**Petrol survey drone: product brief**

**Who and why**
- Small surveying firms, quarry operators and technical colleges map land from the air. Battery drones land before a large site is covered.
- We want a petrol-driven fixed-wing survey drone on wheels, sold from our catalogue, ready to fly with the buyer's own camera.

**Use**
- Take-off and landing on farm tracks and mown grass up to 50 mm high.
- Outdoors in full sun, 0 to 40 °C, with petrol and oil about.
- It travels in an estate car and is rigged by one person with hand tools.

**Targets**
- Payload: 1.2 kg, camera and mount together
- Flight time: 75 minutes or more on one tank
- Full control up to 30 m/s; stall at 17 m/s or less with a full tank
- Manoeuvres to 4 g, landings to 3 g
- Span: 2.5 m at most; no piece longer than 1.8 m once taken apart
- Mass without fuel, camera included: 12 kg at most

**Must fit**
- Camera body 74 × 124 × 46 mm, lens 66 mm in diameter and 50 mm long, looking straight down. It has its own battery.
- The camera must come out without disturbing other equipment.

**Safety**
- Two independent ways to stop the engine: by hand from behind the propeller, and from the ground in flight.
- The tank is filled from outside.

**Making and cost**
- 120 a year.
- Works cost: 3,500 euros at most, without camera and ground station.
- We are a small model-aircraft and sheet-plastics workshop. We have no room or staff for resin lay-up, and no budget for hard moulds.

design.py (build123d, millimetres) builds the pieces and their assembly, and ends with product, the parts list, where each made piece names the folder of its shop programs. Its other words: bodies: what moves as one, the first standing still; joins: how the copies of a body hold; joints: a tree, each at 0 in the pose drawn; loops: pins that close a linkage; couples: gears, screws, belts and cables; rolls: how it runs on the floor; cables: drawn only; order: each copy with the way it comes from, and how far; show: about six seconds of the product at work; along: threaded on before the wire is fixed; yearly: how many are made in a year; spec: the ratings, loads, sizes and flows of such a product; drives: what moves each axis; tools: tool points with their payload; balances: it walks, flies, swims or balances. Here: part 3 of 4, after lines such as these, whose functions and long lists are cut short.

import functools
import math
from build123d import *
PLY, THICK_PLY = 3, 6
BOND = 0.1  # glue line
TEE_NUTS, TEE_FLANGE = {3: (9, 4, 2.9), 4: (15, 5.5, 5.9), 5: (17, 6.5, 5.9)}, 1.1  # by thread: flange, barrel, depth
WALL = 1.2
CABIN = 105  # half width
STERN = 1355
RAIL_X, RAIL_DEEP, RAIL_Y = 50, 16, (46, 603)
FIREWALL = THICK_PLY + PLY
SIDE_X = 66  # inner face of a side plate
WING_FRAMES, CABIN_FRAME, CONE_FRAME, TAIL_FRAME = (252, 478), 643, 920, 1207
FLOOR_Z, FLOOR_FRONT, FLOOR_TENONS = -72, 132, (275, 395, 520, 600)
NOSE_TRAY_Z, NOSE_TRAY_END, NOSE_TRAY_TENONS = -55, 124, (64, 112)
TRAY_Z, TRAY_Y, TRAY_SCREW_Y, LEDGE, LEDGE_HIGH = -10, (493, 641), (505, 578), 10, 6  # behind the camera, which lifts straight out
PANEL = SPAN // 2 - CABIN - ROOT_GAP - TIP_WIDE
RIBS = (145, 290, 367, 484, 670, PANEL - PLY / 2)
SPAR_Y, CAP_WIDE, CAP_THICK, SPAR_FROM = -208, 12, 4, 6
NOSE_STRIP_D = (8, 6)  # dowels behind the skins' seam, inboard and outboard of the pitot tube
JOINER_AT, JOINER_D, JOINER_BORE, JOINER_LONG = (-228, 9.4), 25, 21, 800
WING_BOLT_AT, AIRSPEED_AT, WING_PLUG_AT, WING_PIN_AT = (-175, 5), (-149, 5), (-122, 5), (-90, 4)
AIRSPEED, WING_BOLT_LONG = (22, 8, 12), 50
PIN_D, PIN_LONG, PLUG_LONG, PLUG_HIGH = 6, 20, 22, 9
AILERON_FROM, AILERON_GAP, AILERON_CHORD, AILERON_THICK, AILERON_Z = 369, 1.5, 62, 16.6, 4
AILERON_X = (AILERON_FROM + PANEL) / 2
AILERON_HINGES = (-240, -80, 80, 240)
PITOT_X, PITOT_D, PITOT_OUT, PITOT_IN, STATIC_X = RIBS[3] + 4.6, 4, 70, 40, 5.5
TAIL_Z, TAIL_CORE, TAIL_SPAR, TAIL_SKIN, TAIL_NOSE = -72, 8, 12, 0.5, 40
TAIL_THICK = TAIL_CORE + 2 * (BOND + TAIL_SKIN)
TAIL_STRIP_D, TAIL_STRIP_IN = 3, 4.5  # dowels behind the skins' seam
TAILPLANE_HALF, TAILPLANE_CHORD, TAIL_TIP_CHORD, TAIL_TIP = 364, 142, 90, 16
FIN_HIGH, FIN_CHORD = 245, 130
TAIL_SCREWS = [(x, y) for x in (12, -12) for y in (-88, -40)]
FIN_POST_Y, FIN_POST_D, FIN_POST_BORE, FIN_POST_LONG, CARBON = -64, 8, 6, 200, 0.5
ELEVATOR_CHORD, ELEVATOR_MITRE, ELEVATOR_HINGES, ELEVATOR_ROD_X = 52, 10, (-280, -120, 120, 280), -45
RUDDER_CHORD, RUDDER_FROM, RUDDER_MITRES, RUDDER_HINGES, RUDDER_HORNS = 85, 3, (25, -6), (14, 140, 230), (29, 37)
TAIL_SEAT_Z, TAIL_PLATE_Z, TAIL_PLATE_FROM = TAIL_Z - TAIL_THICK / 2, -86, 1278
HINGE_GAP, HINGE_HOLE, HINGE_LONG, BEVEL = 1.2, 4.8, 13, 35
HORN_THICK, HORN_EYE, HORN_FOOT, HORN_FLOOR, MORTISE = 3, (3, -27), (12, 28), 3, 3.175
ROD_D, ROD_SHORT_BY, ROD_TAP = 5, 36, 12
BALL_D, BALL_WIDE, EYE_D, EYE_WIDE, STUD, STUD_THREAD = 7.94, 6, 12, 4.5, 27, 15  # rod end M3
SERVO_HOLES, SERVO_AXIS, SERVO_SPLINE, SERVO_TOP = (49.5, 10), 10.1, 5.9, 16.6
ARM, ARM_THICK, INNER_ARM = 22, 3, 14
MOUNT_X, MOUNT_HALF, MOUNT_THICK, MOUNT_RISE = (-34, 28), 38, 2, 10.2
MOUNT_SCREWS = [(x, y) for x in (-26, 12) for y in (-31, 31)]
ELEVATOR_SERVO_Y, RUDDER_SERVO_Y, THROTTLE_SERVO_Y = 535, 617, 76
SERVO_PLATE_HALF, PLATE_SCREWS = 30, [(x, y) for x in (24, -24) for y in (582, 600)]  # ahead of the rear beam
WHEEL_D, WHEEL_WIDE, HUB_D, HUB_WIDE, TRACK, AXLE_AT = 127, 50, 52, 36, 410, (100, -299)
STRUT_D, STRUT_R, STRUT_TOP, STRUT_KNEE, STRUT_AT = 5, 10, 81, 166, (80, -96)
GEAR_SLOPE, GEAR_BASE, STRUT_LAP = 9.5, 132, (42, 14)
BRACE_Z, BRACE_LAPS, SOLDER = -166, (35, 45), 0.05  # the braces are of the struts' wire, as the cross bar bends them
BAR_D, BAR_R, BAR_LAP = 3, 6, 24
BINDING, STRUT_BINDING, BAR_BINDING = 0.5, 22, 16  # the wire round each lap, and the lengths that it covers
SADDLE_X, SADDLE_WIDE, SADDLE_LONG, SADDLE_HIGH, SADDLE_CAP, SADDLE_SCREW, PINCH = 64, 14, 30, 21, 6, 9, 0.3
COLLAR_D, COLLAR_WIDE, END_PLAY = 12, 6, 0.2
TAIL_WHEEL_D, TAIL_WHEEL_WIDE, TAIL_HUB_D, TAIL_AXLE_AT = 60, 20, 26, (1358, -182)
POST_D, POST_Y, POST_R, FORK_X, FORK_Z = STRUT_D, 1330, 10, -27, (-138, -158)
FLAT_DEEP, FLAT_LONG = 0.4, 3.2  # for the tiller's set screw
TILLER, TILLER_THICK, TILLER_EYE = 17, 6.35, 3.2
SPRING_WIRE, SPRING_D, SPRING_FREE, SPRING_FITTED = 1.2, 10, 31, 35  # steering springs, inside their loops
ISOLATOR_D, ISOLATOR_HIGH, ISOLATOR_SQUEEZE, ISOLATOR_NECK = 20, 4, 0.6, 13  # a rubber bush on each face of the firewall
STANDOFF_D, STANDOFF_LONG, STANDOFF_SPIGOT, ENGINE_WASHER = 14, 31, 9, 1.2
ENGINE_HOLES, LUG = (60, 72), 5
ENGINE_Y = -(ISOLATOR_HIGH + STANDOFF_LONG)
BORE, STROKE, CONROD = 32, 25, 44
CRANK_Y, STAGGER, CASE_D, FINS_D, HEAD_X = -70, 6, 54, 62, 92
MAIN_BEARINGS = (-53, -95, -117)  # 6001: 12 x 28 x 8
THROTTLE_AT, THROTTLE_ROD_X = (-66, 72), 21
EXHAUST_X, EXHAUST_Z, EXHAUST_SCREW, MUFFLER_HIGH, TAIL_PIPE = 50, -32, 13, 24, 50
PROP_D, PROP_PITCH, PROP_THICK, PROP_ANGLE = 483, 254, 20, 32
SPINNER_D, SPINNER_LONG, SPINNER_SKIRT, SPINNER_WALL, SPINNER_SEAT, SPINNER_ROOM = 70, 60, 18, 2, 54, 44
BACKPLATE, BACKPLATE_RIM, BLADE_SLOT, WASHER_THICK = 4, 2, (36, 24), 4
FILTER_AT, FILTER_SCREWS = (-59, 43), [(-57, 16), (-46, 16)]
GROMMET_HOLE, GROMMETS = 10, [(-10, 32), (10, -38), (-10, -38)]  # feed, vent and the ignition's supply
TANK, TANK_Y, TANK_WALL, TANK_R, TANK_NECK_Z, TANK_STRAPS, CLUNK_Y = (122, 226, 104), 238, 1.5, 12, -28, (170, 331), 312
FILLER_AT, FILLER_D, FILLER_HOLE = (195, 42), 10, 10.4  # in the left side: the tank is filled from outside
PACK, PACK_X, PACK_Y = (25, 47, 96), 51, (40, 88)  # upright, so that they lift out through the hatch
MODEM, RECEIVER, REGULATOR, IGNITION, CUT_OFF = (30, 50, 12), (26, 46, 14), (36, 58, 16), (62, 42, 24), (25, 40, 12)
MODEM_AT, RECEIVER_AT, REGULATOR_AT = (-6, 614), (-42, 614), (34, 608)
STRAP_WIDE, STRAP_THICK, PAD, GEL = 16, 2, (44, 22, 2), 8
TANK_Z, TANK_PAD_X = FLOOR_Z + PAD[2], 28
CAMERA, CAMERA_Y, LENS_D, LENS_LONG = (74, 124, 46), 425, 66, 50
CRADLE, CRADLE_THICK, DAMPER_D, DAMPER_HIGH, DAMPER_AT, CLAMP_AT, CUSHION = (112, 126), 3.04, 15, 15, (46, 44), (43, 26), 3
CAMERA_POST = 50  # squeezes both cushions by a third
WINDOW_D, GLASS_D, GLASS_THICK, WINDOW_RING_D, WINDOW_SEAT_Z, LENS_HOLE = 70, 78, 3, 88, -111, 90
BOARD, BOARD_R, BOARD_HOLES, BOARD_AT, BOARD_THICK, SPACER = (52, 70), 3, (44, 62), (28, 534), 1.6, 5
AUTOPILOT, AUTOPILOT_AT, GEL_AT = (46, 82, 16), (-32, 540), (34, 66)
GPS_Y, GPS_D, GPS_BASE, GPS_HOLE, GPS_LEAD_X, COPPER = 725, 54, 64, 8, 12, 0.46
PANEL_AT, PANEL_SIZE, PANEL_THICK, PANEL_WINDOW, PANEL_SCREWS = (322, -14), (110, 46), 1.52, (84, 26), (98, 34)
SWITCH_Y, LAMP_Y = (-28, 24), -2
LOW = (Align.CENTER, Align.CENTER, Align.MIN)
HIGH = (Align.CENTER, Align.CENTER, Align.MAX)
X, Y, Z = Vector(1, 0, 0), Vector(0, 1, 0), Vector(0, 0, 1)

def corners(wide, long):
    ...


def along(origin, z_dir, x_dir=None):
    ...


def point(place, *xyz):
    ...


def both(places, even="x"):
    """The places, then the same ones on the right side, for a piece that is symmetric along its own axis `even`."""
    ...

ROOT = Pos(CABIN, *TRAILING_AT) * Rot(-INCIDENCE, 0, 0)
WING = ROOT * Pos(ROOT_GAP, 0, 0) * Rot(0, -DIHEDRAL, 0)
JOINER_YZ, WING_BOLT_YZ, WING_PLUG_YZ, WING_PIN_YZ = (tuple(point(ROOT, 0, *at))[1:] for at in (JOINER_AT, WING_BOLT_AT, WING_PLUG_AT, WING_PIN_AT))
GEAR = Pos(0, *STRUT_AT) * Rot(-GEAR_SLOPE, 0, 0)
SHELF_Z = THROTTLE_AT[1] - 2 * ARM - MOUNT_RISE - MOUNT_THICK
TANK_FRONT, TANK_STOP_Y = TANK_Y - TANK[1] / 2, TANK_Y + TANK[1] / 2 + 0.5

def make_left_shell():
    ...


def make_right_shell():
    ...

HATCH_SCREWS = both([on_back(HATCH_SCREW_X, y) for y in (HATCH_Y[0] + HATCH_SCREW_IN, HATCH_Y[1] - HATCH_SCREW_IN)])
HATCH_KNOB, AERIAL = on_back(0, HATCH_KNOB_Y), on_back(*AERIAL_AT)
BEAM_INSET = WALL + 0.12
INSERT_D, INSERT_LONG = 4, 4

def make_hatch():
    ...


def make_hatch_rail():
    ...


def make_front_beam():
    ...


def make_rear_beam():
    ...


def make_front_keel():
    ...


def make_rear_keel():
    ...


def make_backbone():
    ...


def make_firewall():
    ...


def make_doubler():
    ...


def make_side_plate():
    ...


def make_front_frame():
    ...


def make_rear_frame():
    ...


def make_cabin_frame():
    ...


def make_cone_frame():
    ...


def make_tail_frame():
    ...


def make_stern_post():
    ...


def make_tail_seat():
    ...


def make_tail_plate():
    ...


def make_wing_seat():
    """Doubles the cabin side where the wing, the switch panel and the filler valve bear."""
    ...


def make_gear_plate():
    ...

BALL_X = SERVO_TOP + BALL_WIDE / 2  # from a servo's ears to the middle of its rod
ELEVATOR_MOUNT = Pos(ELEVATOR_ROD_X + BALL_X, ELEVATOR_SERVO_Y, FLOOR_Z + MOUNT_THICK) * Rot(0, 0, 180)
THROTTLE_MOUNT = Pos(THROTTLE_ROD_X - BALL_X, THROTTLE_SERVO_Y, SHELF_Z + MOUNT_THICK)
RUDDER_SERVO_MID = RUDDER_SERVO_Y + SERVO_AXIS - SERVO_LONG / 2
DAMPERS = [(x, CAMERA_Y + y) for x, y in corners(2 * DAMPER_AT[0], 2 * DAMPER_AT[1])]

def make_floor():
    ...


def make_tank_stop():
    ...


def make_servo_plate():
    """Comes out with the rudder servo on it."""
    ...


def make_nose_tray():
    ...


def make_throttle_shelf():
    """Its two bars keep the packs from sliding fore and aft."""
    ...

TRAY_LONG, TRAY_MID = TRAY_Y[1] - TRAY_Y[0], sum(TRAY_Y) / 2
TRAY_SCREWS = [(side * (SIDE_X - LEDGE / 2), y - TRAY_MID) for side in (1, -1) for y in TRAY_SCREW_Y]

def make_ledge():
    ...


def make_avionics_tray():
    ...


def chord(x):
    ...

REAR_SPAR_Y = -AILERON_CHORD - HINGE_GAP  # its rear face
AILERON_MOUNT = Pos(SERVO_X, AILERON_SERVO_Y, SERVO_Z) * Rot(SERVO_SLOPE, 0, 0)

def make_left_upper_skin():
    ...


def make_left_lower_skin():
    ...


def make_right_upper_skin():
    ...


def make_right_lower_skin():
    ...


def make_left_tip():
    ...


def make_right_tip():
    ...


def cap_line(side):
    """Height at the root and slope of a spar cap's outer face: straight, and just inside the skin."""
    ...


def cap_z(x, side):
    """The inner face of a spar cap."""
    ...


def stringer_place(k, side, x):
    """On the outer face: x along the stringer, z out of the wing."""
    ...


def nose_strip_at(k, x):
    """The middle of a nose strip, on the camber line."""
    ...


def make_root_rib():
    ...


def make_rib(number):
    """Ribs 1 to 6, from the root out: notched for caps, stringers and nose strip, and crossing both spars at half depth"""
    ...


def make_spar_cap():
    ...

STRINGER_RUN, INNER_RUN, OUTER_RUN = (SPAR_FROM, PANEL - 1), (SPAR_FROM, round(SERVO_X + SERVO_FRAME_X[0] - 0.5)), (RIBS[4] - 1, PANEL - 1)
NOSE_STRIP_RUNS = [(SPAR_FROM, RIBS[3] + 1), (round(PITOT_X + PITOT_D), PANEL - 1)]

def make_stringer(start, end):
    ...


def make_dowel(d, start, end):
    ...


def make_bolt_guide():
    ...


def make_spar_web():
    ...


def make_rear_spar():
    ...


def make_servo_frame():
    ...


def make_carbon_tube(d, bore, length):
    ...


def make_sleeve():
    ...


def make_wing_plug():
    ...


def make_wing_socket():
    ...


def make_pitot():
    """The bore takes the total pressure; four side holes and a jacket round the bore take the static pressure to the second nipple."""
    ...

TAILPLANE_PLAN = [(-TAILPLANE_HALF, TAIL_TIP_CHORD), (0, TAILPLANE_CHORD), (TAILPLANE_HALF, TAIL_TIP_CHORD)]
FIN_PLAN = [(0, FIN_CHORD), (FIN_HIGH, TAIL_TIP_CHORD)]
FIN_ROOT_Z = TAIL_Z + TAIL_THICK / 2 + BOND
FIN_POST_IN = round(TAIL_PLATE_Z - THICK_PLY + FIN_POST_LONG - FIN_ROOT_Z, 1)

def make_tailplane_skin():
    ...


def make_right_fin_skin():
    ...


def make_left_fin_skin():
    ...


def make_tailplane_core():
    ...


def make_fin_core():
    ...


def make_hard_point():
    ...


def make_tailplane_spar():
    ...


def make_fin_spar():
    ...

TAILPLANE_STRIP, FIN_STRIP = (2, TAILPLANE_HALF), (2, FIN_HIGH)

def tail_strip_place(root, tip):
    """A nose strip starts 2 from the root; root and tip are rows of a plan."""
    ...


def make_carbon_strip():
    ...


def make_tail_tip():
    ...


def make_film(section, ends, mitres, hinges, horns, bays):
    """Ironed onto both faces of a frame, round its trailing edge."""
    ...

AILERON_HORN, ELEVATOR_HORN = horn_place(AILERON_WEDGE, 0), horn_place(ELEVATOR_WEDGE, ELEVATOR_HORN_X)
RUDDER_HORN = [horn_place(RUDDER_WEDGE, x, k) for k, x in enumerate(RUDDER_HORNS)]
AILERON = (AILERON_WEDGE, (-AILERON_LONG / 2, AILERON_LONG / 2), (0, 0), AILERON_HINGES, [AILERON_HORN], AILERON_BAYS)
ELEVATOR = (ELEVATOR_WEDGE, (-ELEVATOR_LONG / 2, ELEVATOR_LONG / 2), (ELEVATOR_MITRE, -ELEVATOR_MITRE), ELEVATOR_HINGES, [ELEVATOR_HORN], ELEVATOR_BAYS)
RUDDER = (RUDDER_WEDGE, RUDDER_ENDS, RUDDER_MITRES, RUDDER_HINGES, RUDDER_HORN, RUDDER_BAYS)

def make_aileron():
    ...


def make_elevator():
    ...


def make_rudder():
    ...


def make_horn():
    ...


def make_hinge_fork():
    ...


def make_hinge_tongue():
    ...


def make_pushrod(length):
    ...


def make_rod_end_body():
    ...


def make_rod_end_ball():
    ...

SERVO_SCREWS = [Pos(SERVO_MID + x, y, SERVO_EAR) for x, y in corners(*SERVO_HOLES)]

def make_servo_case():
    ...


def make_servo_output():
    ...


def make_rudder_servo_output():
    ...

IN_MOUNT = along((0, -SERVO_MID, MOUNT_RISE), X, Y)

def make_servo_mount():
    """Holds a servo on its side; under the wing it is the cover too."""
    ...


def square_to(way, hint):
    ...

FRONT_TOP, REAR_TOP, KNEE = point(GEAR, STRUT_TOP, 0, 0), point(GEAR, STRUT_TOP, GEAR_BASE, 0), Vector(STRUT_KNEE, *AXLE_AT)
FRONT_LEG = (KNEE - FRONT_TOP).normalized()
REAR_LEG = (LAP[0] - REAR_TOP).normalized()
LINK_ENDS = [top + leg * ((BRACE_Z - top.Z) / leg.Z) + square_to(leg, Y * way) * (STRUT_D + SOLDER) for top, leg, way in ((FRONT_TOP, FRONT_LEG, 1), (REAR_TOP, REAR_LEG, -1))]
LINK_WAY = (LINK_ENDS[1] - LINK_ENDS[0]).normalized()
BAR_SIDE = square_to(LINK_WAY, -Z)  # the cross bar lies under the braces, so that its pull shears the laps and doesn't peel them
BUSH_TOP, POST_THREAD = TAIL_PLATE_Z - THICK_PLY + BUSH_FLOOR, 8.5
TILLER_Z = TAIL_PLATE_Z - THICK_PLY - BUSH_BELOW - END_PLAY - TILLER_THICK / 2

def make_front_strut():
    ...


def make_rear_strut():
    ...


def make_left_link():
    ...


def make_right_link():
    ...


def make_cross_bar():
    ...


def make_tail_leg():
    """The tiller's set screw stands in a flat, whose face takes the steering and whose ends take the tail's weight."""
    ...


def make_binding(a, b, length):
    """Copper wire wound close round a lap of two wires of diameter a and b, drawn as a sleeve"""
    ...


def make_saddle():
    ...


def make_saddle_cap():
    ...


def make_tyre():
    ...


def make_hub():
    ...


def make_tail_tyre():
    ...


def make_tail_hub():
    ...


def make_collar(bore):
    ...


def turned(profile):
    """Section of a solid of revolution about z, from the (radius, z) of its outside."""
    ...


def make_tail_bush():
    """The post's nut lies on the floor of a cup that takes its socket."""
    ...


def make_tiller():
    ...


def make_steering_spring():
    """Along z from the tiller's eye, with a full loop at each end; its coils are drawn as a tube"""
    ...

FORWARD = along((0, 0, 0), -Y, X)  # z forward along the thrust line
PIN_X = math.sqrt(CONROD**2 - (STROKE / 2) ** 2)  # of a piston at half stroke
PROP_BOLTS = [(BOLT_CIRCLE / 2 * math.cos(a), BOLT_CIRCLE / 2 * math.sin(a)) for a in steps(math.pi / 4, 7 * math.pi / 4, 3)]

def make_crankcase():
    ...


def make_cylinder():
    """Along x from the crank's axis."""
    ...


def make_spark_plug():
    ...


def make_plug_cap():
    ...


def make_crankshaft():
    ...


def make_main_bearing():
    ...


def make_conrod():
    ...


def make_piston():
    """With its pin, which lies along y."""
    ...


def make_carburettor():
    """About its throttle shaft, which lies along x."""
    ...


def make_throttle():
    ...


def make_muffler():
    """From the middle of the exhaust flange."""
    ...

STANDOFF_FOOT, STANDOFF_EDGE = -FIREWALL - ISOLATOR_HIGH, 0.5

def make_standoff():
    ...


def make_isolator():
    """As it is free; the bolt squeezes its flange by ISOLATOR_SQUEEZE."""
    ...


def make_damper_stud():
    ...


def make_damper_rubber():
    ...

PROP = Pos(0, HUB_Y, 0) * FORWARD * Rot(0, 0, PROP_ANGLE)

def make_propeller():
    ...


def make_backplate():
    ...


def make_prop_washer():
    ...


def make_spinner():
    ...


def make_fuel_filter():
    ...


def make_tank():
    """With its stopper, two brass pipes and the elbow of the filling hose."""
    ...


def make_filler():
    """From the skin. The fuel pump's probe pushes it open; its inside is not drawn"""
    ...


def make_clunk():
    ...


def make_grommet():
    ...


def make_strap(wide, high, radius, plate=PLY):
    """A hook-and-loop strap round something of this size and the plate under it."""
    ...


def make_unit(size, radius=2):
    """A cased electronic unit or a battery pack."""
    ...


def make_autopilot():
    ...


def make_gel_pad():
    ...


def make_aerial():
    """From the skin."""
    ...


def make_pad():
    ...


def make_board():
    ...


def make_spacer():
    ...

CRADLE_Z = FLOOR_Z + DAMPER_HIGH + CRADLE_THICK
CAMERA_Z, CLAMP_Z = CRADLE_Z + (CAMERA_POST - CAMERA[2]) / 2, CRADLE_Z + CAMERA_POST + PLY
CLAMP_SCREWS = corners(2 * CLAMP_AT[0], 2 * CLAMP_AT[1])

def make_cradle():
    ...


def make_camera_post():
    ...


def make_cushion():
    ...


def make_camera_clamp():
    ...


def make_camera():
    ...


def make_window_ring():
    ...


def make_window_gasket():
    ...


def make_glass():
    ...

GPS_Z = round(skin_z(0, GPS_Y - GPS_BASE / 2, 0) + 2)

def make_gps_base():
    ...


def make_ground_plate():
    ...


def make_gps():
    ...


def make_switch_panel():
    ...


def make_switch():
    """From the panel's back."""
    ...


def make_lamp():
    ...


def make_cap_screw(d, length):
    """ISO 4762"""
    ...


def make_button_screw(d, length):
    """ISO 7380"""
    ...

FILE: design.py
def make_tapping_screw(length):
    with BuildPart() as part:
        revolve(turned([(0.3, -length), (1.45, 2.3 - length), (1.45, 0), (2.75, 0), (2.75, 1.4), (1.8, 2.4)]), Axis.Z)
        with BuildSketch(Plane.XY.offset(2.4)):
            Rectangle(3, 0.7)
            Rectangle(0.7, 3)
        extrude(amount=-1.4, mode=Mode.SUBTRACT)
    return part.part


def make_set_screw():
    with BuildPart() as part:
        revolve(turned([(1.15, -4), (1.5, -3.64), (1.5, 0)]), Axis.Z)
        with BuildSketch():
            RegularPolygon(0.75, 6, major_radius=False)
        extrude(amount=-1.5, mode=Mode.SUBTRACT)
    return part.part


def make_nut(d, flats, high, collar=0.0):
    with BuildPart() as nut:
        with BuildSketch():
            RegularPolygon(flats / 2, 6, major_radius=False)
        extrude(amount=high)
        if collar:  # nylon insert
            Cylinder(0.46 * flats, high + collar, align=LOW)
        Hole(d / 2)
    return nut.part


def make_washer(bore, outside, thick):
    with BuildPart() as washer:
        Cylinder(outside / 2, thick, align=LOW)
        Hole(bore / 2)
    return washer.part


def make_tee_nut(d):
    """Its four prongs, which bite into the plywood, are left out"""
    flange, barrel, deep = TEE_NUTS[d]
    with BuildPart() as nut:
        revolve(turned([(barrel / 2 - 0.3, -deep), (barrel / 2, 0.5 - deep), (barrel / 2, 0), (flange / 2, 0), (flange / 2, TEE_FLANGE)]), Axis.Z)
        Hole(d / 2)
    return nut.part


def make_heat_insert():
    with BuildPart() as insert:
        Cylinder(INSERT_D / 2, INSERT_LONG, align=HIGH)
        Hole(1.5)
    return insert.part


def make_thumb_screw():
    """M5, with collar"""
    with BuildPart() as part:
        revolve(turned([(2, -WING_BOLT_LONG), (2.5, 0.5 - WING_BOLT_LONG), (2.5, 0), (5, 0), (5, 7.5), (9.5, 7.5), (10, 8), (10, 11), (9.5, 11.5)]), Axis.Z)
        with Locations((0, 0, 9.5)), PolarLocations(10, 24):
            Box(0.8, 0.8, 4, rotation=(0, 0, 45), mode=Mode.SUBTRACT)
    return part.part


def make_knurled_nut():
    """DIN 466 M5"""
    with BuildPart() as nut:
        revolve(turned([(5, 0), (5, 6.5), (9.5, 6.5), (10, 7), (10, 11), (9.5, 11.5)]), Axis.Z)
        Hole(2.5)
    return nut.part


def make_pin(d, length):
    with BuildPart() as pin:
        Cylinder(d / 2, length, align=LOW)
        chamfer(pin.edges().filter_by(GeomType.CIRCLE), 0.6)
    return pin.part


# ---------------------------------------------------------------- Places in the airframe

WHEELBASE = (TAIL_AXLE_AT[0] - AXLE_AT[0], TAIL_AXLE_AT[1] - AXLE_AT[1])
NOSE_UP = Rot(-math.degrees(math.atan2(*WHEELBASE[::-1]) + math.asin((WHEEL_D - TAIL_WHEEL_D) / 2 / math.hypot(*WHEELBASE))), 0, 0)
STANCE = Pos(0, 0, WHEEL_D / 2 - point(NOSE_UP, 0, *AXLE_AT).Z) * NOSE_UP
BODY, OVER, ROUND = Pos(), Rot(180, 0, 0), Rot(0, 0, 180)


def put(piece, *places):
    return [STANCE * place * piece for place in places]


def crosswise(y, thick=PLY):
    return along((0, y + thick / 2, 0), -Y, X)


def lengthwise(x):
    return along((x, 0, 0), X, Y)


def level(top, thick=PLY, x=0, y=0):
    return Pos(x, y, top - thick / 2)


def axis_of(place, *way):
    return point(place, *way) - place.position


WINGS = both([WING])
CAPS = both([WING * Pos(SPAR_FROM, SPAR_Y, cap_z(SPAR_FROM, side) + side * CAP_THICK / 2) * Rot(0, -math.degrees(math.atan(cap_line(side)[1])), 0) for side in (-1, 1)], "y")
RIB_PLACES = [both([WING * lengthwise(x)], "z") for x in RIBS]
LONG_STRINGERS, CUT_STRINGERS = [(0, -1), (3, -1), (0, 1), (1, 1), (2, 1), (3, 1)], [(1, -1), (2, -1)]
STRINGERS, INNER_STRINGERS, OUTER_STRINGERS = (both([WING * stringer_place(*which, start) for which in rows], "y") for rows, (start, _) in ((LONG_STRINGERS, STRINGER_RUN), (CUT_STRINGERS, INNER_RUN), (CUT_STRINGERS, OUTER_RUN)))
NOSE_STRIPS = [both([WING * along(nose_strip_at(k, start), nose_strip_at(k, end) - nose_strip_at(k, start))]) for k, (start, end) in enumerate(NOSE_STRIP_RUNS)]
ROOT_FACE, SEAT_FACE = CABIN + BOND + THICK_PLY, CABIN - WALL - BOND - PLY
WING_PLUGS = both([ROOT * along((BOND, *WING_PLUG_AT), X, Y)])
PITOT = WING * along((PITOT_X, -chord(PITOT_X), 0), -Y, X)
AIRSPEED_SENSOR = ROOT * Pos(BOND + AIRSPEED[0] / 2, AIRSPEED_AT[0], AIRSPEED_AT[1] - AIRSPEED[2] / 2)
TAILPLANE = Pos(0, STERN, TAIL_Z)
TAILPLANE_HALVES = [TAILPLANE, TAILPLANE * Rot(0, 180, 0)]
FIN = Pos(0, STERN - TAIL_SPAR, FIN_ROOT_Z) * Rot(0, -90, 0)

# Hinge lines, and the surfaces on them
AILERON_LINES = both([WING * Pos(AILERON_X, -AILERON_CHORD, AILERON_Z)])
AILERONS = [line * Rot(-math.degrees(math.atan(AILERON_Z / AILERON_CHORD)), 0, 0) for line in AILERON_LINES]
ELEVATOR_LINE, RUDDER_LINE = TAILPLANE * Pos(0, HINGE_GAP, 0), FIN * Pos(0, HINGE_GAP, 0)
TAIL_HINGES = [ELEVATOR_LINE * Pos(x, 0, 0) for x in ELEVATOR_HINGES] + [RUDDER_LINE * Pos(x, 0, 0) for x in RUDDER_HINGES]
HINGE_FORKS, HINGE_TONGUES = ([line * Pos(x, 0, 0) for line in lines_ for x in AILERON_HINGES] + TAIL_HINGES for lines_ in (AILERON_LINES, AILERONS))
HORNS = [place * lengthwise(0) for place in (*[aileron * AILERON_HORN for aileron in AILERONS], ELEVATOR_LINE * ELEVATOR_HORN, *[RUDDER_LINE * horn for horn in RUDDER_HORN])]

# Servos: left and right aileron, elevator, throttle, rudder
MOUNTS = both([WING * AILERON_MOUNT], "y") + [ELEVATOR_MOUNT, THROTTLE_MOUNT]
SERVOS = both([MOUNTS[0] * IN_MOUNT], "y") + [mount * IN_MOUNT for mount in MOUNTS[2:]] + [along((0, RUDDER_SERVO_Y, FLOOR_Z + THICK_PLY), Z, Y)]
SERVO_ARMS = [servo * Rot(0, 0, angle) for servo, angle in zip(SERVOS, (-90, 90, 90, 90, -90))]
CARBURETTOR = Pos(0, *THROTTLE_AT)

# Links: each ball lies on the face of its arm, horn or lever, with z along its screw
PINS = [axis_of(arm, 0, 0, 1) for arm in SERVO_ARMS[:4]]
ARM_BALLS = [point(arm, ARM, 0, BALL_X) for arm in SERVO_ARMS[:4]]
HORN_BALLS = [point(horn, *HORN_EYE, 0) + pin * (HORN_THICK + BALL_WIDE) / 2 for horn, pin in zip(HORNS[:3], PINS)] + [point(CARBURETTOR, THROTTLE_ROD_X, 0, -ARM)]
RODS = [along((a + b) / 2, b - a) for a, b in zip(ARM_BALLS, HORN_BALLS)]
ROD_LENGTHS = AILERON_ROD, _, ELEVATOR_ROD, THROTTLE_ROD = [round((b - a).length) - ROD_SHORT_BY for a, b in zip(ARM_BALLS, HORN_BALLS)]
JAM_NUTS = [rod * turn * Pos(0, 0, length / 2) for turn in (OVER, BODY) for rod, length in zip(RODS, ROD_LENGTHS)]
ROD_ENDS = [along(a, a - b, pin.cross(a - b)) for near, far in ((ARM_BALLS, HORN_BALLS), (HORN_BALLS, ARM_BALLS)) for a, b, pin in zip(near, far, PINS)]
BALL_SCREWS = [along(ball + pin * BALL_WIDE / 2, pin) for ball, pin in zip(ARM_BALLS + HORN_BALLS, PINS + PINS)]

SADDLES = [GEAR * Pos(side * SADDLE_X, y, 0) for y in (0, GEAR_BASE) for side in (1, -1)]
SADDLE_SCREWS = [saddle_ * Pos(0, y, 0) for saddle_ in SADDLES for y in (-SADDLE_SCREW, SADDLE_SCREW)]
STRUT_BINDINGS = both([along(KNEE - FRONT_LEG * (STRUT_LAP[1] + 1 + STRUT_BINDING / 2), FRONT_LEG, square_to(FRONT_LEG, Y))], "y")
BRACE_BINDINGS = both([along(end + leg * (lap - 1 - STRUT_BINDING / 2), leg, square_to(leg, Y * -way)) for end, leg, lap, way in zip(LINK_ENDS, (FRONT_LEG, REAR_LEG), BRACE_LAPS, (1, -1))], "y")
BAR_BINDINGS = both([along((LINK_ENDS[0] + LINK_ENDS[1]) / 2 - LINK_WAY * (BAR_LAP - 1 - BAR_BINDING / 2), LINK_WAY, BAR_SIDE)], "y")
WHEELS = both([along((TRACK / 2, *AXLE_AT), X, Y)], "z")
TAIL_WHEEL = along((0, *TAIL_AXLE_AT), X, Y)
COLLARS = [wheel * Pos(0, 0, side * (HUB_WIDE / 2 + END_PLAY + COLLAR_WIDE / 2)) for wheel in WHEELS for side in (1, -1)]
TAIL_COLLARS = [TAIL_WHEEL * Pos(0, 0, side * (TAIL_WHEEL_WIDE / 2 + END_PLAY + COLLAR_WIDE / 2)) for side in (1, -1)]
TILLER_PLACE = Pos(0, POST_Y, TILLER_Z)
SET_SCREWS = [collar * along((STRUT_D / 2 + 4, 0, 0), X) for collar in COLLARS + TAIL_COLLARS] + [TILLER_PLACE * along((0, POST_D / 2 - FLAT_DEEP + 4, 0), Y)]
STEERING_SPRINGS = [TILLER_PLACE * along((side * TILLER, 0, 0), -Y, X) for side in (1, -1)]
POST_WASHER = Pos(0, POST_Y, BUSH_TOP)

ISOLATORS = [Pos(x, 0, z) * FORWARD for x, z in corners(*ENGINE_HOLES)]
ENGINE_WASHERS = [place * Pos(0, 0, STANDOFF_FOOT) * OVER for place in ISOLATORS]
CYLINDERS = [Pos(0, CRANK_Y + STAGGER, 0), Pos(0, CRANK_Y - STAGGER, 0) * ROUND]
CONRODS = [along((0, CRANK_Y + side * STAGGER, side * STROKE / 2), Y, (side * PIN_X, 0, -side * STROKE / 2)) for side in (1, -1)]
MUFFLERS = [cylinder * Pos(EXHAUST_X, 0, EXHAUST_Z) for cylinder in CYLINDERS]
PROP_SCREWS = [PROP * Pos(*at, BACKPLATE + PROP_THICK + WASHER_THICK) for at in PROP_BOLTS] + [PROP * Pos(0, 0, BACKPLATE_RIM + SPINNER_SEAT)]

# Flight packs and their leads keep to the left side, the ignition's to the right; the spark unit and its leads stay outside the firewall
PACKS = [Pos(PACK_X, y, NOSE_TRAY_Z) for y in PACK_Y]
CUT_OFF_SEAT, IGNITION_PACK_PLACE = (Pos(-PACK_X, y, NOSE_TRAY_Z) for y in PACK_Y)
CUT_OFF_PLACE, IGNITION_PLACE = (seat * Pos(0, 0, PAD[2]) for seat in (CUT_OFF_SEAT, FORWARD))
RECEIVER_PLACE, MODEM_PLACE, REGULATOR_PLACE = (Pos(*at, TRAY_Z + PAD[2]) for at in (RECEIVER_AT, MODEM_AT, REGULATOR_AT))
PADS = [place * Pos(0, 0, -PAD[2] / 2) * Rot(0, 0, 90) for place in (*[IGNITION_PLACE * Pos(side * IGNITION[0] / 4, 0, 0) for side in (1, -1)], CUT_OFF_PLACE, RECEIVER_PLACE, MODEM_PLACE, REGULATOR_PLACE)]
PADS += both([level(TANK_Z, PAD[2], TANK_PAD_X, y) for y in TANK_STRAPS])
AUTOPILOT_PLACE = Pos(*AUTOPILOT_AT, TRAY_Z + GEL)  # on its four gel pads it swings at 37 Hz, a third of the firing rate
FILLER = along((CABIN, *FILLER_AT), X)
BOARD_PLACE = Pos(*BOARD_AT, TRAY_Z + SPACER)
BOARD_POSTS = [BOARD_PLACE * Pos(*at) for at in corners(*BOARD_HOLES)]
DAMPER_PLACES = [Pos(*at, FLOOR_Z) for at in DAMPERS]
PANEL_PLACE = along((-CABIN, *PANEL_AT), -X, Y)
SWITCHES, LAMP = [PANEL_PLACE * Pos(y, 0, 0) for y in SWITCH_Y], PANEL_PLACE * Pos(LAMP_Y, 0, 0)
WASHER, WASHER_M5 = 0.8, 1

TAIL_BOLTS = [TAILPLANE * Pos(*where, TAIL_THICK / 2) for where in TAIL_SCREWS]
UNDER_NUTS = [damper * Pos(0, 0, -PLY) * OVER for damper in DAMPER_PLACES] + [Pos(*where, CRADLE_Z) for where in DAMPERS]
CAMERA_POSTS = [Pos(x, CAMERA_Y + y, CRADLE_Z) for x, y in CLAMP_SCREWS]

# The covers under the wings, the mounts in the fuselage and the switch panel: each screw, and how far behind its head its tee nut lies
MOUNTED = [(mount * Pos(*at, -MOUNT_THICK) * OVER if k < 2 else mount * Pos(*at), MOUNT_THICK + PLY) for k, mount in enumerate(MOUNTS) for at in MOUNT_SCREWS]
MOUNTED += [(PANEL_PLACE * Pos(*at, PANEL_THICK), PANEL_THICK + CABIN - SEAT_FACE) for at in corners(*PANEL_SCREWS)]
TRAY_BOLTS = [Pos(x, TRAY_MID + y, TRAY_Z) for x, y in TRAY_SCREWS]
PLATE_BOLTS = [Pos(*where, FLOOR_Z + THICK_PLY) for where in PLATE_SCREWS]


def make_aileron_rod():
    return make_pushrod(AILERON_ROD)


def make_elevator_rod():
    return make_pushrod(ELEVATOR_ROD)


def make_throttle_rod():
    return make_pushrod(THROTTLE_ROD)


if __name__ == "__main__":
    assembly = Compound(children=[
        *put(make_right_shell(), BODY),  # Right shell
        *put(make_left_shell(), BODY),  # Left shell
        *put(make_hatch(), BODY),  # Hatch
        *put(make_hatch_rail(), *both([lengthwise(RAIL_X)], "z")),  # Hatch rail
        *put(make_knurled_nut(), HATCH_KNOB),  # Hatch knob
        *put(make_button_screw(5, 10), HATCH_KNOB * Pos(0, 0, -WALL - 0.2) * OVER),  # Knob screw
        *put(make_front_beam(), BODY),  # Front beam
        *put(make_rear_beam(), BODY),  # Rear beam
        *put(make_heat_insert(), *[place * Pos(0, 0, -BEAM_INSET) for place in HATCH_SCREWS]),  # Hatch insert
        *put(make_button_screw(3, 6), *HATCH_SCREWS),  # Hatch screw
        *put(make_firewall(), crosswise(0, THICK_PLY)),  # Firewall
        *put(make_doubler(), crosswise(THICK_PLY)),  # Doubler
        *put(make_side_plate(), *both([lengthwise(SIDE_X + PLY / 2)], "z")),  # Side plate
        *put(make_front_frame(), crosswise(WING_FRAMES[0])),  # Front frame
        *put(make_rear_frame(), crosswise(WING_FRAMES[1])),  # Rear frame
        *put(make_cabin_frame(), crosswise(CABIN_FRAME)),  # Cabin frame
        *put(make_cone_frame(), crosswise(CONE_FRAME)),  # Cone frame
        *put(make_tail_frame(), crosswise(TAIL_FRAME)),  # Tail frame
        *put(make_stern_post(), crosswise(STERN - PLY)),  # Stern post
        *put(make_front_keel(), lengthwise(0)),  # Front keel
        *put(make_rear_keel(), lengthwise(0)),  # Rear keel
        *put(make_backbone(), lengthwise(0)),  # Backbone
        *put(make_tail_seat(), level(TAIL_SEAT_Z, THICK_PLY)),  # Tail seat
        *put(make_tail_plate(), level(TAIL_PLATE_Z, THICK_PLY)),  # Tail plate
        *put(make_wing_seat(), *both([lengthwise(SEAT_FACE + PLY / 2)], "z")),  # Wing seat
        *put(make_gear_plate(), GEAR * Pos(0, 0, SADDLE_HIGH + THICK_PLY / 2)),  # Gear plate
        *put(make_floor(), level(FLOOR_Z)),  # Floor
        *put(make_servo_plate(), level(FLOOR_Z + THICK_PLY, THICK_PLY, y=RUDDER_SERVO_MID)),  # Servo plate
        *put(make_button_screw(3, 10), *PLATE_BOLTS),  # Plate screw
        *put(make_tank_stop(), crosswise(TANK_STOP_Y, THICK_PLY)),  # Tank stop
        *put(make_nose_tray(), level(NOSE_TRAY_Z)),  # Nose tray
        *put(make_throttle_shelf(), level(SHELF_Z)),  # Throttle shelf
        *put(make_ledge(), *both([Pos(SIDE_X - LEDGE / 2, TRAY_MID, TRAY_Z - PLY)])),  # Ledge
        *put(make_heat_insert(), *[place * Pos(0, 0, -PLY) for place in TRAY_BOLTS]),  # Ledge insert
        *put(make_avionics_tray(), level(TRAY_Z, y=TRAY_MID)),  # Avionics tray
        *put(make_left_upper_skin(), WINGS[0]),  # Left upper skin
        *put(make_left_lower_skin(), WINGS[0]),  # Left lower skin
        *put(make_right_upper_skin(), WINGS[1]),  # Right upper skin
        *put(make_right_lower_skin(), WINGS[1]),  # Right lower skin
        *put(make_left_tip(), WINGS[0] * Pos(PANEL + BOND, 0, 0)),  # Left tip
        *put(make_right_tip(), WINGS[1] * Pos(-PANEL - BOND, 0, 0)),  # Right tip
        *put(make_root_rib(), *both([ROOT * lengthwise(BOND + THICK_PLY / 2)], "z")),  # Root rib
        *put(make_rib(1), *RIB_PLACES[0]),  # First rib
        *put(make_rib(2), *RIB_PLACES[1]),  # Second rib
        *put(make_rib(3), *RIB_PLACES[2]),  # Third rib
        *put(make_rib(4), *RIB_PLACES[3]),  # Fourth rib
        *put(make_rib(5), *RIB_PLACES[4]),  # Fifth rib
        *put(make_rib(6), *RIB_PLACES[5]),  # Tip rib
        *put(make_spar_cap(), *CAPS),  # Spar cap
        *put(make_stringer(*STRINGER_RUN), *STRINGERS),  # Stringer
        *put(make_stringer(*INNER_RUN), *INNER_STRINGERS),  # Inner stringer
        *put(make_stringer(*OUTER_RUN), *OUTER_STRINGERS),  # Outer stringer
        *put(make_dowel(NOSE_STRIP_D[0], *NOSE_STRIP_RUNS[0]), *NOSE_STRIPS[0]),  # Inner nose strip
        *put(make_dowel(NOSE_STRIP_D[1], *NOSE_STRIP_RUNS[1]), *NOSE_STRIPS[1]),  # Outer nose strip
        *put(make_spar_web(), *both([WING * crosswise(SPAR_Y - PLY / 2)], "z")),  # Spar web
        *put(make_rear_spar(), *both([WING * crosswise(REAR_SPAR_Y - THICK_PLY, THICK_PLY)], "z")),  # Rear spar
        *put(make_servo_frame(), *[mount * Pos(0, 0, PLY / 2) for mount in MOUNTS[:2]]),  # Servo frame
        *put(make_carbon_tube(JOINER_D, JOINER_BORE, JOINER_LONG), along((0, *JOINER_YZ), X)),  # Wing joiner
        *put(make_sleeve(), *both([along((CABIN + BOND, *JOINER_YZ), X)])),  # Joiner sleeve
        *put(make_pin(PIN_D, PIN_LONG), *both([along((ROOT_FACE + 4, *WING_PIN_YZ), -X)])),  # Wing pin
        *put(make_tee_nut(5), *both([along((ROOT_FACE, *WING_BOLT_YZ), X)])),  # Tee nut M5
        *put(make_bolt_guide(), *both([along((SIDE_X, *WING_BOLT_YZ), X)])),  # Bolt guide
        *put(make_thumb_screw(), *both([along((SIDE_X, *WING_BOLT_YZ), -X)])),  # Wing bolt
        *put(make_wing_plug(), *WING_PLUGS),  # Wing plug
        *put(make_wing_socket(), *WING_PLUGS),  # Wing socket
        *put(make_pitot(), PITOT),  # Pitot tube
        *put(make_unit(AIRSPEED), AIRSPEED_SENSOR),  # Airspeed sensor
        *put(make_tailplane_skin(), *TAILPLANE_HALVES),  # Tailplane skin
        *put(make_tailplane_core(), *TAILPLANE_HALVES),  # Tailplane core
        *put(make_tailplane_spar(), TAILPLANE),  # Tailplane spar
        *put(make_dowel(TAIL_STRIP_D, *TAILPLANE_STRIP), *[half * tail_strip_place(*TAILPLANE_PLAN[1:]) for half in TAILPLANE_HALVES]),  # Tailplane nose strip
        *put(make_carbon_strip(), *[half * Pos(0, 0, TAIL_CORE / 2) for half in TAILPLANE_HALVES]),  # Carbon strip
        *put(make_hard_point(), TAILPLANE),  # Hard point
        *put(make_button_screw(4, 16), *[place * Pos(0, 0, WASHER) for place in TAIL_BOLTS]),  # Tail screw
        *put(make_tail_tip(), *[half * Pos(TAILPLANE_HALF + BOND, 0, 0) for half in TAILPLANE_HALVES], FIN * Pos(FIN_HIGH + BOND, 0, 0)),  # Tail tip
        *put(make_left_fin_skin(), FIN),  # Left fin skin
        *put(make_right_fin_skin(), FIN),  # Right fin skin
        *put(make_fin_core(), FIN),  # Fin core
        *put(make_fin_spar(), FIN),  # Fin spar
        *put(make_dowel(TAIL_STRIP_D, *FIN_STRIP), FIN * tail_strip_place(*FIN_PLAN)),  # Fin nose strip
        *put(make_carbon_tube(FIN_POST_D, FIN_POST_BORE, FIN_POST_LONG), Pos(0, STERN + FIN_POST_Y, FIN_ROOT_Z + FIN_POST_IN - FIN_POST_LONG / 2)),  # Fin post
        *put(make_aileron(), *AILERONS),  # Aileron
        *put(make_elevator(), ELEVATOR_LINE),  # Elevator
        *put(make_rudder(), RUDDER_LINE),  # Rudder
        *put(make_film(*AILERON), *AILERONS),  # Aileron film
        *put(make_film(*ELEVATOR), ELEVATOR_LINE),  # Elevator film
        *put(make_film(*RUDDER), RUDDER_LINE),  # Rudder film
        *put(make_hinge_fork(), *HINGE_FORKS),  # Hinge fork
        *put(make_hinge_tongue(), *HINGE_TONGUES),  # Hinge tongue
        *put(make_horn(), *HORNS),  # Horn
        *put(make_servo_mount(), *MOUNTS),  # Servo mount
        *put(make_servo_case(), *SERVOS),  # Servo
        *put(make_servo_output(), *SERVO_ARMS[:4]),  # Servo arm
        *put(make_rudder_servo_output(), SERVO_ARMS[4]),  # Rudder servo arm
        *put(make_tapping_screw(9.5), *[servo * at for servo in SERVOS for at in SERVO_SCREWS]),  # Servo screw
        *put(make_button_screw(3, 6), *[place for place, _ in MOUNTED], *TRAY_BOLTS),  # Mount screw
        *put(make_tee_nut(3), *[place * Pos(0, 0, -grip) * OVER for place, grip in MOUNTED + [(bolt, THICK_PLY + PLY) for bolt in PLATE_BOLTS]]),  # Tee nut M3
        *put(make_tapping_screw(9.5), *[Pos(x, -2, z) * FORWARD for x, z in FILTER_SCREWS]),  # Tapping screw
        *put(make_aileron_rod(), *RODS[:2]),  # Aileron rod
        *put(make_elevator_rod(), RODS[2]),  # Elevator rod
        *put(make_throttle_rod(), RODS[3]),  # Throttle rod
        *put(make_rod_end_body(), *ROD_ENDS),  # Rod end
        *put(make_rod_end_ball(), *ROD_ENDS),  # Rod end ball
        *put(make_nut(3, 5.5, 1.5), *JAM_NUTS),  # Jam nut
        *put(make_cap_screw(3, 10), *BALL_SCREWS[:4], BALL_SCREWS[7]),  # Arm screw
        *put(make_cap_screw(3, 14), *BALL_SCREWS[4:7]),  # Horn screw
        *put(make_nut(3, 5.5, 2.4, 1.6), *[place * Pos(0, 0, -BALL_WIDE - HORN_THICK) * OVER for place in BALL_SCREWS[4:7]], *[post * Pos(0, 0, -SPACER - PLY) * OVER for post in BOARD_POSTS]),  # Lock nut M3
        *put(make_front_strut(), BODY),  # Front strut
        *put(make_rear_strut(), BODY),  # Rear strut
        *put(make_left_link(), BODY),  # Left brace
        *put(make_right_link(), BODY),  # Right brace
        *put(make_cross_bar(), BODY),  # Cross bar
        *put(make_binding(STRUT_D, STRUT_D, STRUT_BINDING), *STRUT_BINDINGS, *BRACE_BINDINGS),  # Strut binding
        *put(make_binding(STRUT_D, BAR_D, BAR_BINDING), *BAR_BINDINGS),  # Bar binding
        *put(make_saddle(), *SADDLES),  # Saddle
        *put(make_saddle_cap(), *[place * OVER for place in SADDLES]),  # Saddle cap
        *put(make_cap_screw(4, 35), *[place * Pos(0, 0, -SADDLE_CAP) * OVER for place in SADDLE_SCREWS]),  # Saddle screw
        *put(make_tee_nut(4), *[place * Pos(0, 0, SADDLE_HIGH + THICK_PLY) for place in SADDLE_SCREWS], *[place * Pos(0, 0, -TAIL_THICK - THICK_PLY) * OVER for place in TAIL_BOLTS]),  # Tee nut M4
        *put(make_hub(), *WHEELS),  # Wheel hub
        *put(make_tyre(), *WHEELS),  # Tyre
        *put(make_collar(STRUT_D), *COLLARS, *TAIL_COLLARS),  # Wheel collar
        *put(make_tail_leg(), BODY),  # Tail leg
        *put(make_tail_bush(), Pos(0, POST_Y, TAIL_PLATE_Z - THICK_PLY)),  # Tail bush
        *put(make_tiller(), TILLER_PLACE),  # Tiller
        *put(make_steering_spring(), *STEERING_SPRINGS),  # Steering spring
        *put(make_tail_hub(), TAIL_WHEEL),  # Tail hub
        *put(make_tail_tyre(), TAIL_WHEEL),  # Tail tyre
        *put(make_set_screw(), *SET_SCREWS),  # Set screw
        *put(make_washer(5.3, 10, WASHER_M5), POST_WASHER),  # Post washer
        *put(make_washer(4.3, 9, WASHER), *UNDER_NUTS, *TAIL_BOLTS),  # Washer
        *put(make_nut(4, 7, 3.2, 1.8), *[place * Pos(0, 0, WASHER) for place in UNDER_NUTS]),  # Lock nut M4
        *put(make_isolator(), *ISOLATORS, *[place * Pos(0, 0, -FIREWALL) * OVER for place in ISOLATORS]),  # Isolator rubber
        *put(make_standoff(), *ISOLATORS),  # Standoff
        *put(make_cap_screw(5, 65), *[place * Pos(0, 0, LUG - ENGINE_Y) for place in ISOLATORS]),  # Engine screw
        *put(make_washer(5.3, ISOLATOR_D, ENGINE_WASHER), *ENGINE_WASHERS),  # Engine washer
        *put(make_nut(5, 8, 4.7, 1.5), *[place * Pos(0, 0, ENGINE_WASHER) for place in ENGINE_WASHERS], POST_WASHER * Pos(0, 0, WASHER_M5)),  # Lock nut M5
        *put(make_crankcase(), BODY),  # Crankcase
        *put(make_crankshaft(), BODY),  # Crankshaft
        *put(make_main_bearing(), *[along((0, y + 4, 0), Y) for y in MAIN_BEARINGS]),  # Main bearing
        *put(make_cylinder(), *CYLINDERS),  # Cylinder
        *put(make_conrod(), *CONRODS),  # Connecting rod
        *put(make_piston(), *[place * Pos(PIN_X, 0, 0) for place in CYLINDERS]),  # Piston
        *put(make_spark_plug(), *[place * along((HEAD_X, 0, 0), X) for place in CYLINDERS]),  # Spark plug
        *put(make_plug_cap(), *CYLINDERS),  # Plug cap
        *put(make_carburettor(), CARBURETTOR),  # Carburettor
        *put(make_throttle(), CARBURETTOR),  # Throttle
        *put(make_muffler(), *MUFFLERS),  # Muffler
        *put(make_cap_screw(4, 30), *[place * Pos(0, y, -MUFFLER_HIGH) * OVER for place in MUFFLERS for y in (-EXHAUST_SCREW, EXHAUST_SCREW)]),  # Muffler screw
        *put(make_backplate(), PROP),  # Backplate
        *put(make_propeller(), PROP * Pos(0, 0, BACKPLATE)),  # Propeller
        *put(make_prop_washer(), PROP * Pos(0, 0, BACKPLATE + PROP_THICK)),  # Propeller washer
        *put(make_spinner(), PROP * Pos(0, 0, BACKPLATE_RIM)),  # Spinner
        *put(make_cap_screw(5, 35), *PROP_SCREWS),  # Propeller screw
        *put(make_fuel_filter(), BODY),  # Fuel filter
        *put(make_grommet(), *[Pos(x, 0, z) * FORWARD for x, z in GROMMETS]),  # Grommet
        *put(make_tank(), BODY),  # Tank
        *put(make_clunk(), along((0, CLUNK_Y, TANK_Z + TANK_WALL + 6), Y)),  # Fuel pickup
        *put(make_filler(), FILLER),  # Filler valve
        *put(make_nut(FILLER_D, 16, 5), FILLER * Pos(0, 0, SEAT_FACE - CABIN) * OVER),  # Filler nut
        *put(make_strap(TANK[0], TANK[2] + PAD[2], TANK_R), *[Pos(0, y, FLOOR_Z) for y in TANK_STRAPS]),  # Tank strap
        *put(make_unit(PACK), *PACKS),  # Flight battery
        *put(make_strap(PACK[0], PACK[2], 2), *PACKS, IGNITION_PACK_PLACE),  # Battery strap
        *put(make_unit(IGNITION), IGNITION_PLACE),  # Ignition unit
        *put(make_strap(IGNITION[0], IGNITION[2] + PAD[2], 2, FIREWALL), FORWARD),  # Ignition strap
        *put(make_unit(PACK), IGNITION_PACK_PLACE),  # Ignition battery
        *put(make_unit(CUT_OFF), CUT_OFF_PLACE),  # Ignition cut-off
        *put(make_strap(CUT_OFF[0], CUT_OFF[2] + PAD[2], 2), CUT_OFF_SEAT),  # Cut-off strap
        *put(make_autopilot(), AUTOPILOT_PLACE),  # Autopilot
        *put(make_gel_pad(), *[AUTOPILOT_PLACE * Pos(*where) for where in corners(*GEL_AT)]),  # Gel pad
        *put(make_unit(RECEIVER), RECEIVER_PLACE),  # Receiver
        *put(make_unit(MODEM), MODEM_PLACE),  # Modem
        *put(make_aerial(), AERIAL),  # Aerial
        *put(make_unit(REGULATOR), REGULATOR_PLACE),  # Regulator
        *put(make_pad(), *PADS),  # Foam pad
        *put(make_board(), BOARD_PLACE),  # Servo board
        *put(make_spacer(), *[post * Pos(0, 0, -SPACER) for post in BOARD_POSTS]),  # Board spacer
        *put(make_cap_screw(3, 16), *[post * Pos(0, 0, BOARD_THICK) for post in BOARD_POSTS]),  # Board screw
        *put(make_damper_stud(), *DAMPER_PLACES, *[place * Pos(0, 0, DAMPER_HIGH) * OVER for place in DAMPER_PLACES]),  # Damper stud
        *put(make_damper_rubber(), *DAMPER_PLACES),  # Damper rubber
        *put(make_cradle(), level(CRADLE_Z, CRADLE_THICK, y=CAMERA_Y)),  # Camera cradle
        *put(make_camera_post(), *CAMERA_POSTS),  # Camera post
        *put(make_cushion(), *[level(top, CUSHION, y=CAMERA_Y) for top in (CRADLE_Z + CUSHION, CLAMP_Z - PLY)]),  # Camera cushion
        *put(make_camera(), Pos(0, CAMERA_Y, CAMERA_Z)),  # Camera
        *put(make_camera_clamp(), level(CLAMP_Z, y=CAMERA_Y)),  # Camera clamp
        *put(make_button_screw(4, 8), *[post * end for end in (Pos(0, 0, -CRADLE_THICK) * OVER, Pos(0, 0, CAMERA_POST + PLY)) for post in CAMERA_POSTS]),  # Clamp screw
        *put(make_window_ring(), BODY),  # Window ring
        *put(make_window_gasket(), level(WINDOW_SEAT_Z + 1, 1, y=CAMERA_Y)),  # Window gasket
        *put(make_glass(), Pos(0, CAMERA_Y, WINDOW_SEAT_Z + 1)),  # Window glass
        *put(make_gps_base(), BODY),  # Antenna base
        *put(make_ground_plate(), level(GPS_Z + COPPER, COPPER, y=GPS_Y)),  # Ground plate
        *put(make_gps(), Pos(0, GPS_Y, GPS_Z + COPPER)),  # Satellite receiver
        *put(make_switch_panel(), PANEL_PLACE * Pos(0, 0, PANEL_THICK / 2)),  # Switch panel
        *put(make_switch(), *SWITCHES),  # Switch
        *put(make_lamp(), LAMP),  # Ignition lamp
        *put(make_nut(6, 10, 3), *[place * Pos(0, 0, PANEL_THICK) for place in (*SWITCHES, LAMP)], AERIAL * Pos(0, 0, -WALL - 0.05) * OVER),  # Panel nut
    ])


# ---------------------------------------------------------------- The product


def at(where):
    return [round(v, 3) for v in point(STANCE, *where)]


def way(direction):
    return [round(v, 6) for v in point(NOSE_UP, *direction)]


def copies(piece, *numbers):
    return [f"{piece}-{n}" for n in numbers or (1,)]


def run(piece, first, count):
    return copies(piece, *range(first, first + count))


def made(material, finish, *names):
    return {name: {"folder": name.lower().replace(" ", "_"), "material": material, "finish": finish} for name in names}


def bought(name, material, finish, grams, *threads, **words):
    return {"bought": name, "material": material, "finish": finish, "grams": grams, **({"threads": list(threads)} if threads else {}), **words}


def thread(male, d, start, end):
    return {"male": male, "d": d, "pitch": {3: 0.5, 4: 0.7, 5: 0.8, 6: 0.75, 10: 0.75}[d], "from": [round(v, 3) for v in start], "to": [round(v, 3) for v in end]}


def axial(male, d, z0, z1):
    return thread(male, d, (0, 0, z0), (0, 0, z1))


def arm_holes(*radii):
    return [thread(False, 3, (x, 0, SERVO_TOP), (x, 0, SERVO_TOP - ARM_THICK)) for x in radii]


ENGINE = "two-stroke flat twin petrol motor 40 cc, 2.7 kW at 7500 rpm, with Hall sensor, carburettor and spark plugs"
SERVO = "digital servo, standard size, 6 V 2.6 A, 2 N m, 0.16 s per 60 deg, metal gears, aluminium arm"
ROD_END = "rod end M3, male, right-hand, bore 3, 1.7 kN"
HINGE = "pinned nylon hinge point 4.7 mm"
FUEL_TANK = "petrol tank 2.7 l with filling elbow, stopper, vent and weighted pickup"
WHEEL, SMALL_WHEEL = "light wheel 127 x 50, bore 5, foam tyre", "light wheel 60 x 20, bore 5, foam tyre"
DAMPER = "rubber buffer mount 15 x 15 M4, two studs 10 mm, 40 Shore A"
BATTERY = "lithium-polymer battery, 2 cells, 7.4 V 5000 mAh, with 20 A protection and thermistor"
WHITE = "white paint"  # two-pack polyurethane, which keeps petrol and oil off the ASA
RIB_NAMES = ["First rib", "Second rib", "Third rib", "Fourth rib", "Fifth rib", "Tip rib"]

PIECES = {
    **made("ASA", WHITE, "Right shell", "Left shell", "Hatch", "Left upper skin", "Left lower skin", "Right upper skin", "Right lower skin", "Tailplane skin", "Left fin skin", "Right fin skin", "Left tip", "Right tip", "Tail tip", "Window ring"),
    **made("ASA", "white plastic", "Front beam", "Rear beam", "Ledge", "Servo mount", "Antenna base"),
    **made("plywood", "birch", "Hatch rail", "Doubler", "Side plate", "Front frame", "Rear frame", "Cabin frame", "Cone frame", "Tail frame", "Tail seat", "Tail plate", "Wing seat", "Gear plate", "Floor", "Servo plate", "Tank stop"),
    **made("plywood", "birch", "Nose tray", "Throttle shelf", "Avionics tray", "Root rib", *RIB_NAMES, "Spar web", "Servo frame", "Hard point", "Camera clamp"),
    **made("plywood", WHITE, "Firewall", "Stern post", "Rear spar"),

    **made("spruce", "spruce", "Spar cap", "Stringer", "Inner stringer", "Outer stringer", "Inner nose strip", "Outer nose strip", "Tailplane nose strip", "Fin nose strip", "Front keel", "Rear keel", "Backbone"),
    **made("spruce", WHITE, "Tailplane spar", "Fin spar", "Aileron", "Elevator", "Rudder"),
    **made("foam", "grey foam", "Tailplane core", "Fin core", "Foam pad", "Camera cushion"),  # the cores are rigid polystyrene foam, pads and cushions soft polyethylene
    **made("rubber NBR", "black rubber", "Window gasket"),  # a bed for the glass, which seals by its bond on both faces
    **made("phenolic laminate", "brown plastic", "Horn", "Throttle rod"),  # the rod keeps ignition noise off its servo
    **made("aluminium 6061-T6", "aluminium", "Aileron rod", "Elevator rod", "Saddle", "Saddle cap", "Tiller", "Standoff", "Bolt guide", "Camera cradle", "Switch panel"),
    **made("aluminium 6061-T6", "polished aluminium", "Backplate", "Propeller washer", "Spinner"),
    **made("spring steel", "steel", "Front strut", "Rear strut", "Left brace", "Right brace", "Cross bar"),  # clear-lacquered
    **made("alloy steel 42CrMo4", "zinc steel", "Tail leg"),
    **made("phosphor bronze", "bronze", "Tail bush"),
    **made("copper", "copper", "Ground plate"),
    **made("FR4", "green plastic", "Servo board"),
    **{name: {"bought": standard} for name, standard in {
        "Hatch insert": "INSERT M3x4", "Ledge insert": "INSERT M3x4", "Hatch screw": "ISO7380 M3x6", "Wing pin": "ISO2338 6x20", "Tail screw": "ISO7380 M4x16",
        "Servo screw": "TAPPING 2.9x9.5", "Mount screw": "ISO7380 M3x6", "Tapping screw": "TAPPING 2.9x9.5",
        "Arm screw": "ISO4762 M3x10", "Horn screw": "ISO4762 M3x14", "Board screw": "ISO4762 M3x16", "Saddle screw": "ISO4762 M4x35", "Muffler screw": "ISO4762 M4x30",
        "Clamp screw": "ISO7380 M4x8", "Engine screw": "ISO4762 M5x65", "Propeller screw": "ISO4762 M5x35", "Set screw": "ISO4026 M3x4",
        "Lock nut M3": "ISO10511 M3", "Lock nut M4": "ISO10511 M4", "Jam nut": "ISO4035 M3", "Washer": "ISO7089 M4", "Panel nut": "ISO4035 M6x0.75",
        "Hatch knob": "DIN466 M5", "Knob screw": "ISO7380 M5x10", "Plate screw": "ISO7380 M3x10", "Lock nut M5": "ISO7040 M5", "Post washer": "ISO7089 M5", "Filler nut": "ISO4035 M10x0.75",
    }.items()},
    **{f"Tee nut M{d}": bought(f"tee nut M{d} x {deep + TEE_FLANGE:.0f}, four prongs, steel", "mild steel", "zinc steel", round(flange**2 / 115, 1), axial(False, d, -deep, TEE_FLANGE)) for d, (flange, _, deep) in TEE_NUTS.items()},
    "Wing bolt": bought("knurled thumb screw M5 x 50, with collar and locking patch, head 20 x 11.5", "steel", "blackened steel", 20.5, axial(True, 5, 0, -WING_BOLT_LONG)),
    "Engine washer": bought("large or penny washer M5, 20 x 1.2, zinc steel", "mild steel", "zinc steel", 2.8),
    **{f"{name} film": bought("iron-on polyester covering film 0.1, white, from the roll", "PET", "white plastic", grams, flexible=True) for name, grams in (("Aileron", 8), ("Elevator", 9), ("Rudder", 5))},
    "Steering spring": bought(f"extension spring {SPRING_WIRE} x {SPRING_D}, {SPRING_FREE} long inside its full loops, 12 coils, 2.6 N/mm", "stainless steel 304", "steel", 3.4),
    "Fin post": bought("pultruded carbon-fibre tube 8 x 6 x 200", "carbon fibre", "black plastic", 6.8),
    "Carbon strip": bought("pultruded carbon-fibre strip 12 x 0.5 x 728", "carbon fibre", "black plastic", 6.8),
    **{f"{name} binding": bought("tinned copper binding wire 0.5", "copper", "zinc steel", grams) for name, grams in (("Strut", 2.1), ("Bar", 1.3))},
    "Camera post": bought("hexagon standoff M4 x 50, female-female, 7 across flats, aluminium", "aluminium", "aluminium", 5, axial(False, 4, 0, 10), axial(False, 4, CAMERA_POST, CAMERA_POST - 10)),
    "Board spacer": bought("round spacer M3 x 5, bore 3.2, outside 6, nylon", "PA6", "white plastic", 0.1),
    "Wing joiner": bought("carbon-fibre tube 25 x 21 x 800", "carbon fibre", "black plastic", 180),
    "Joiner sleeve": bought("phenolic wing tube sleeve for a 25 mm joiner, one end shut", "phenolic laminate", "beige plastic", 28),
    "Wing plug": bought("keyed wing connector, 8 poles, 5 A, plug", "PA6", "green plastic", 3),
    "Wing socket": bought("keyed wing connector, 8 poles, 5 A, socket", "PA6", "green plastic", 3),
    "Pitot tube": bought("pitot-static tube 4 x 110, two nipples for 2 x 4 hose", "aluminium", "blackened steel", 7),
    "Airspeed sensor": bought("differential pressure sensor module 5 V, 7 kPa, I2C, two ports", "ABS", "black plastic", 4),
    "Hinge fork": bought(HINGE, "PA6", "white plastic", 0.3),
    "Hinge tongue": bought(HINGE, "PA6", "white plastic", 0.2),
    "Servo": bought(SERVO, "PA6-GF30", "black plastic", 58.8),
    "Servo arm": bought(SERVO, "aluminium", "aluminium", 3.2, *arm_holes(ARM)),
    "Rudder servo arm": bought(SERVO, "aluminium", "aluminium", 4.4),
    "Rod end": bought(ROD_END, "zinc steel", "zinc steel", 3, axial(True, 3, -STUD, STUD_THREAD - STUD)),
    "Rod end ball": bought(ROD_END, "bearing steel", "chrome", 1.5),
    "Wheel hub": bought(WHEEL, "PA6", "dark grey plastic", 34),
    "Tyre": bought(WHEEL, "foam rubber", "black rubber", 76),
    "Tail hub": bought(SMALL_WHEEL, "PA6", "dark grey plastic", 6),
    "Tail tyre": bought(SMALL_WHEEL, "foam rubber", "black rubber", 9),
    "Wheel collar": bought("wheel collar 5 x 12 x 6, tapped M3", "steel", "zinc steel", 4.2, thread(False, 3, (COLLAR_D / 2, 0, 0), (STRUT_D / 2, 0, 0))),
    "Isolator rubber": bought("flanged anti-vibration bush 20 x 4.6, for a 13 mm hole, bore 9, NBR 50 Shore A", "rubber NBR", "black rubber", 1.7),
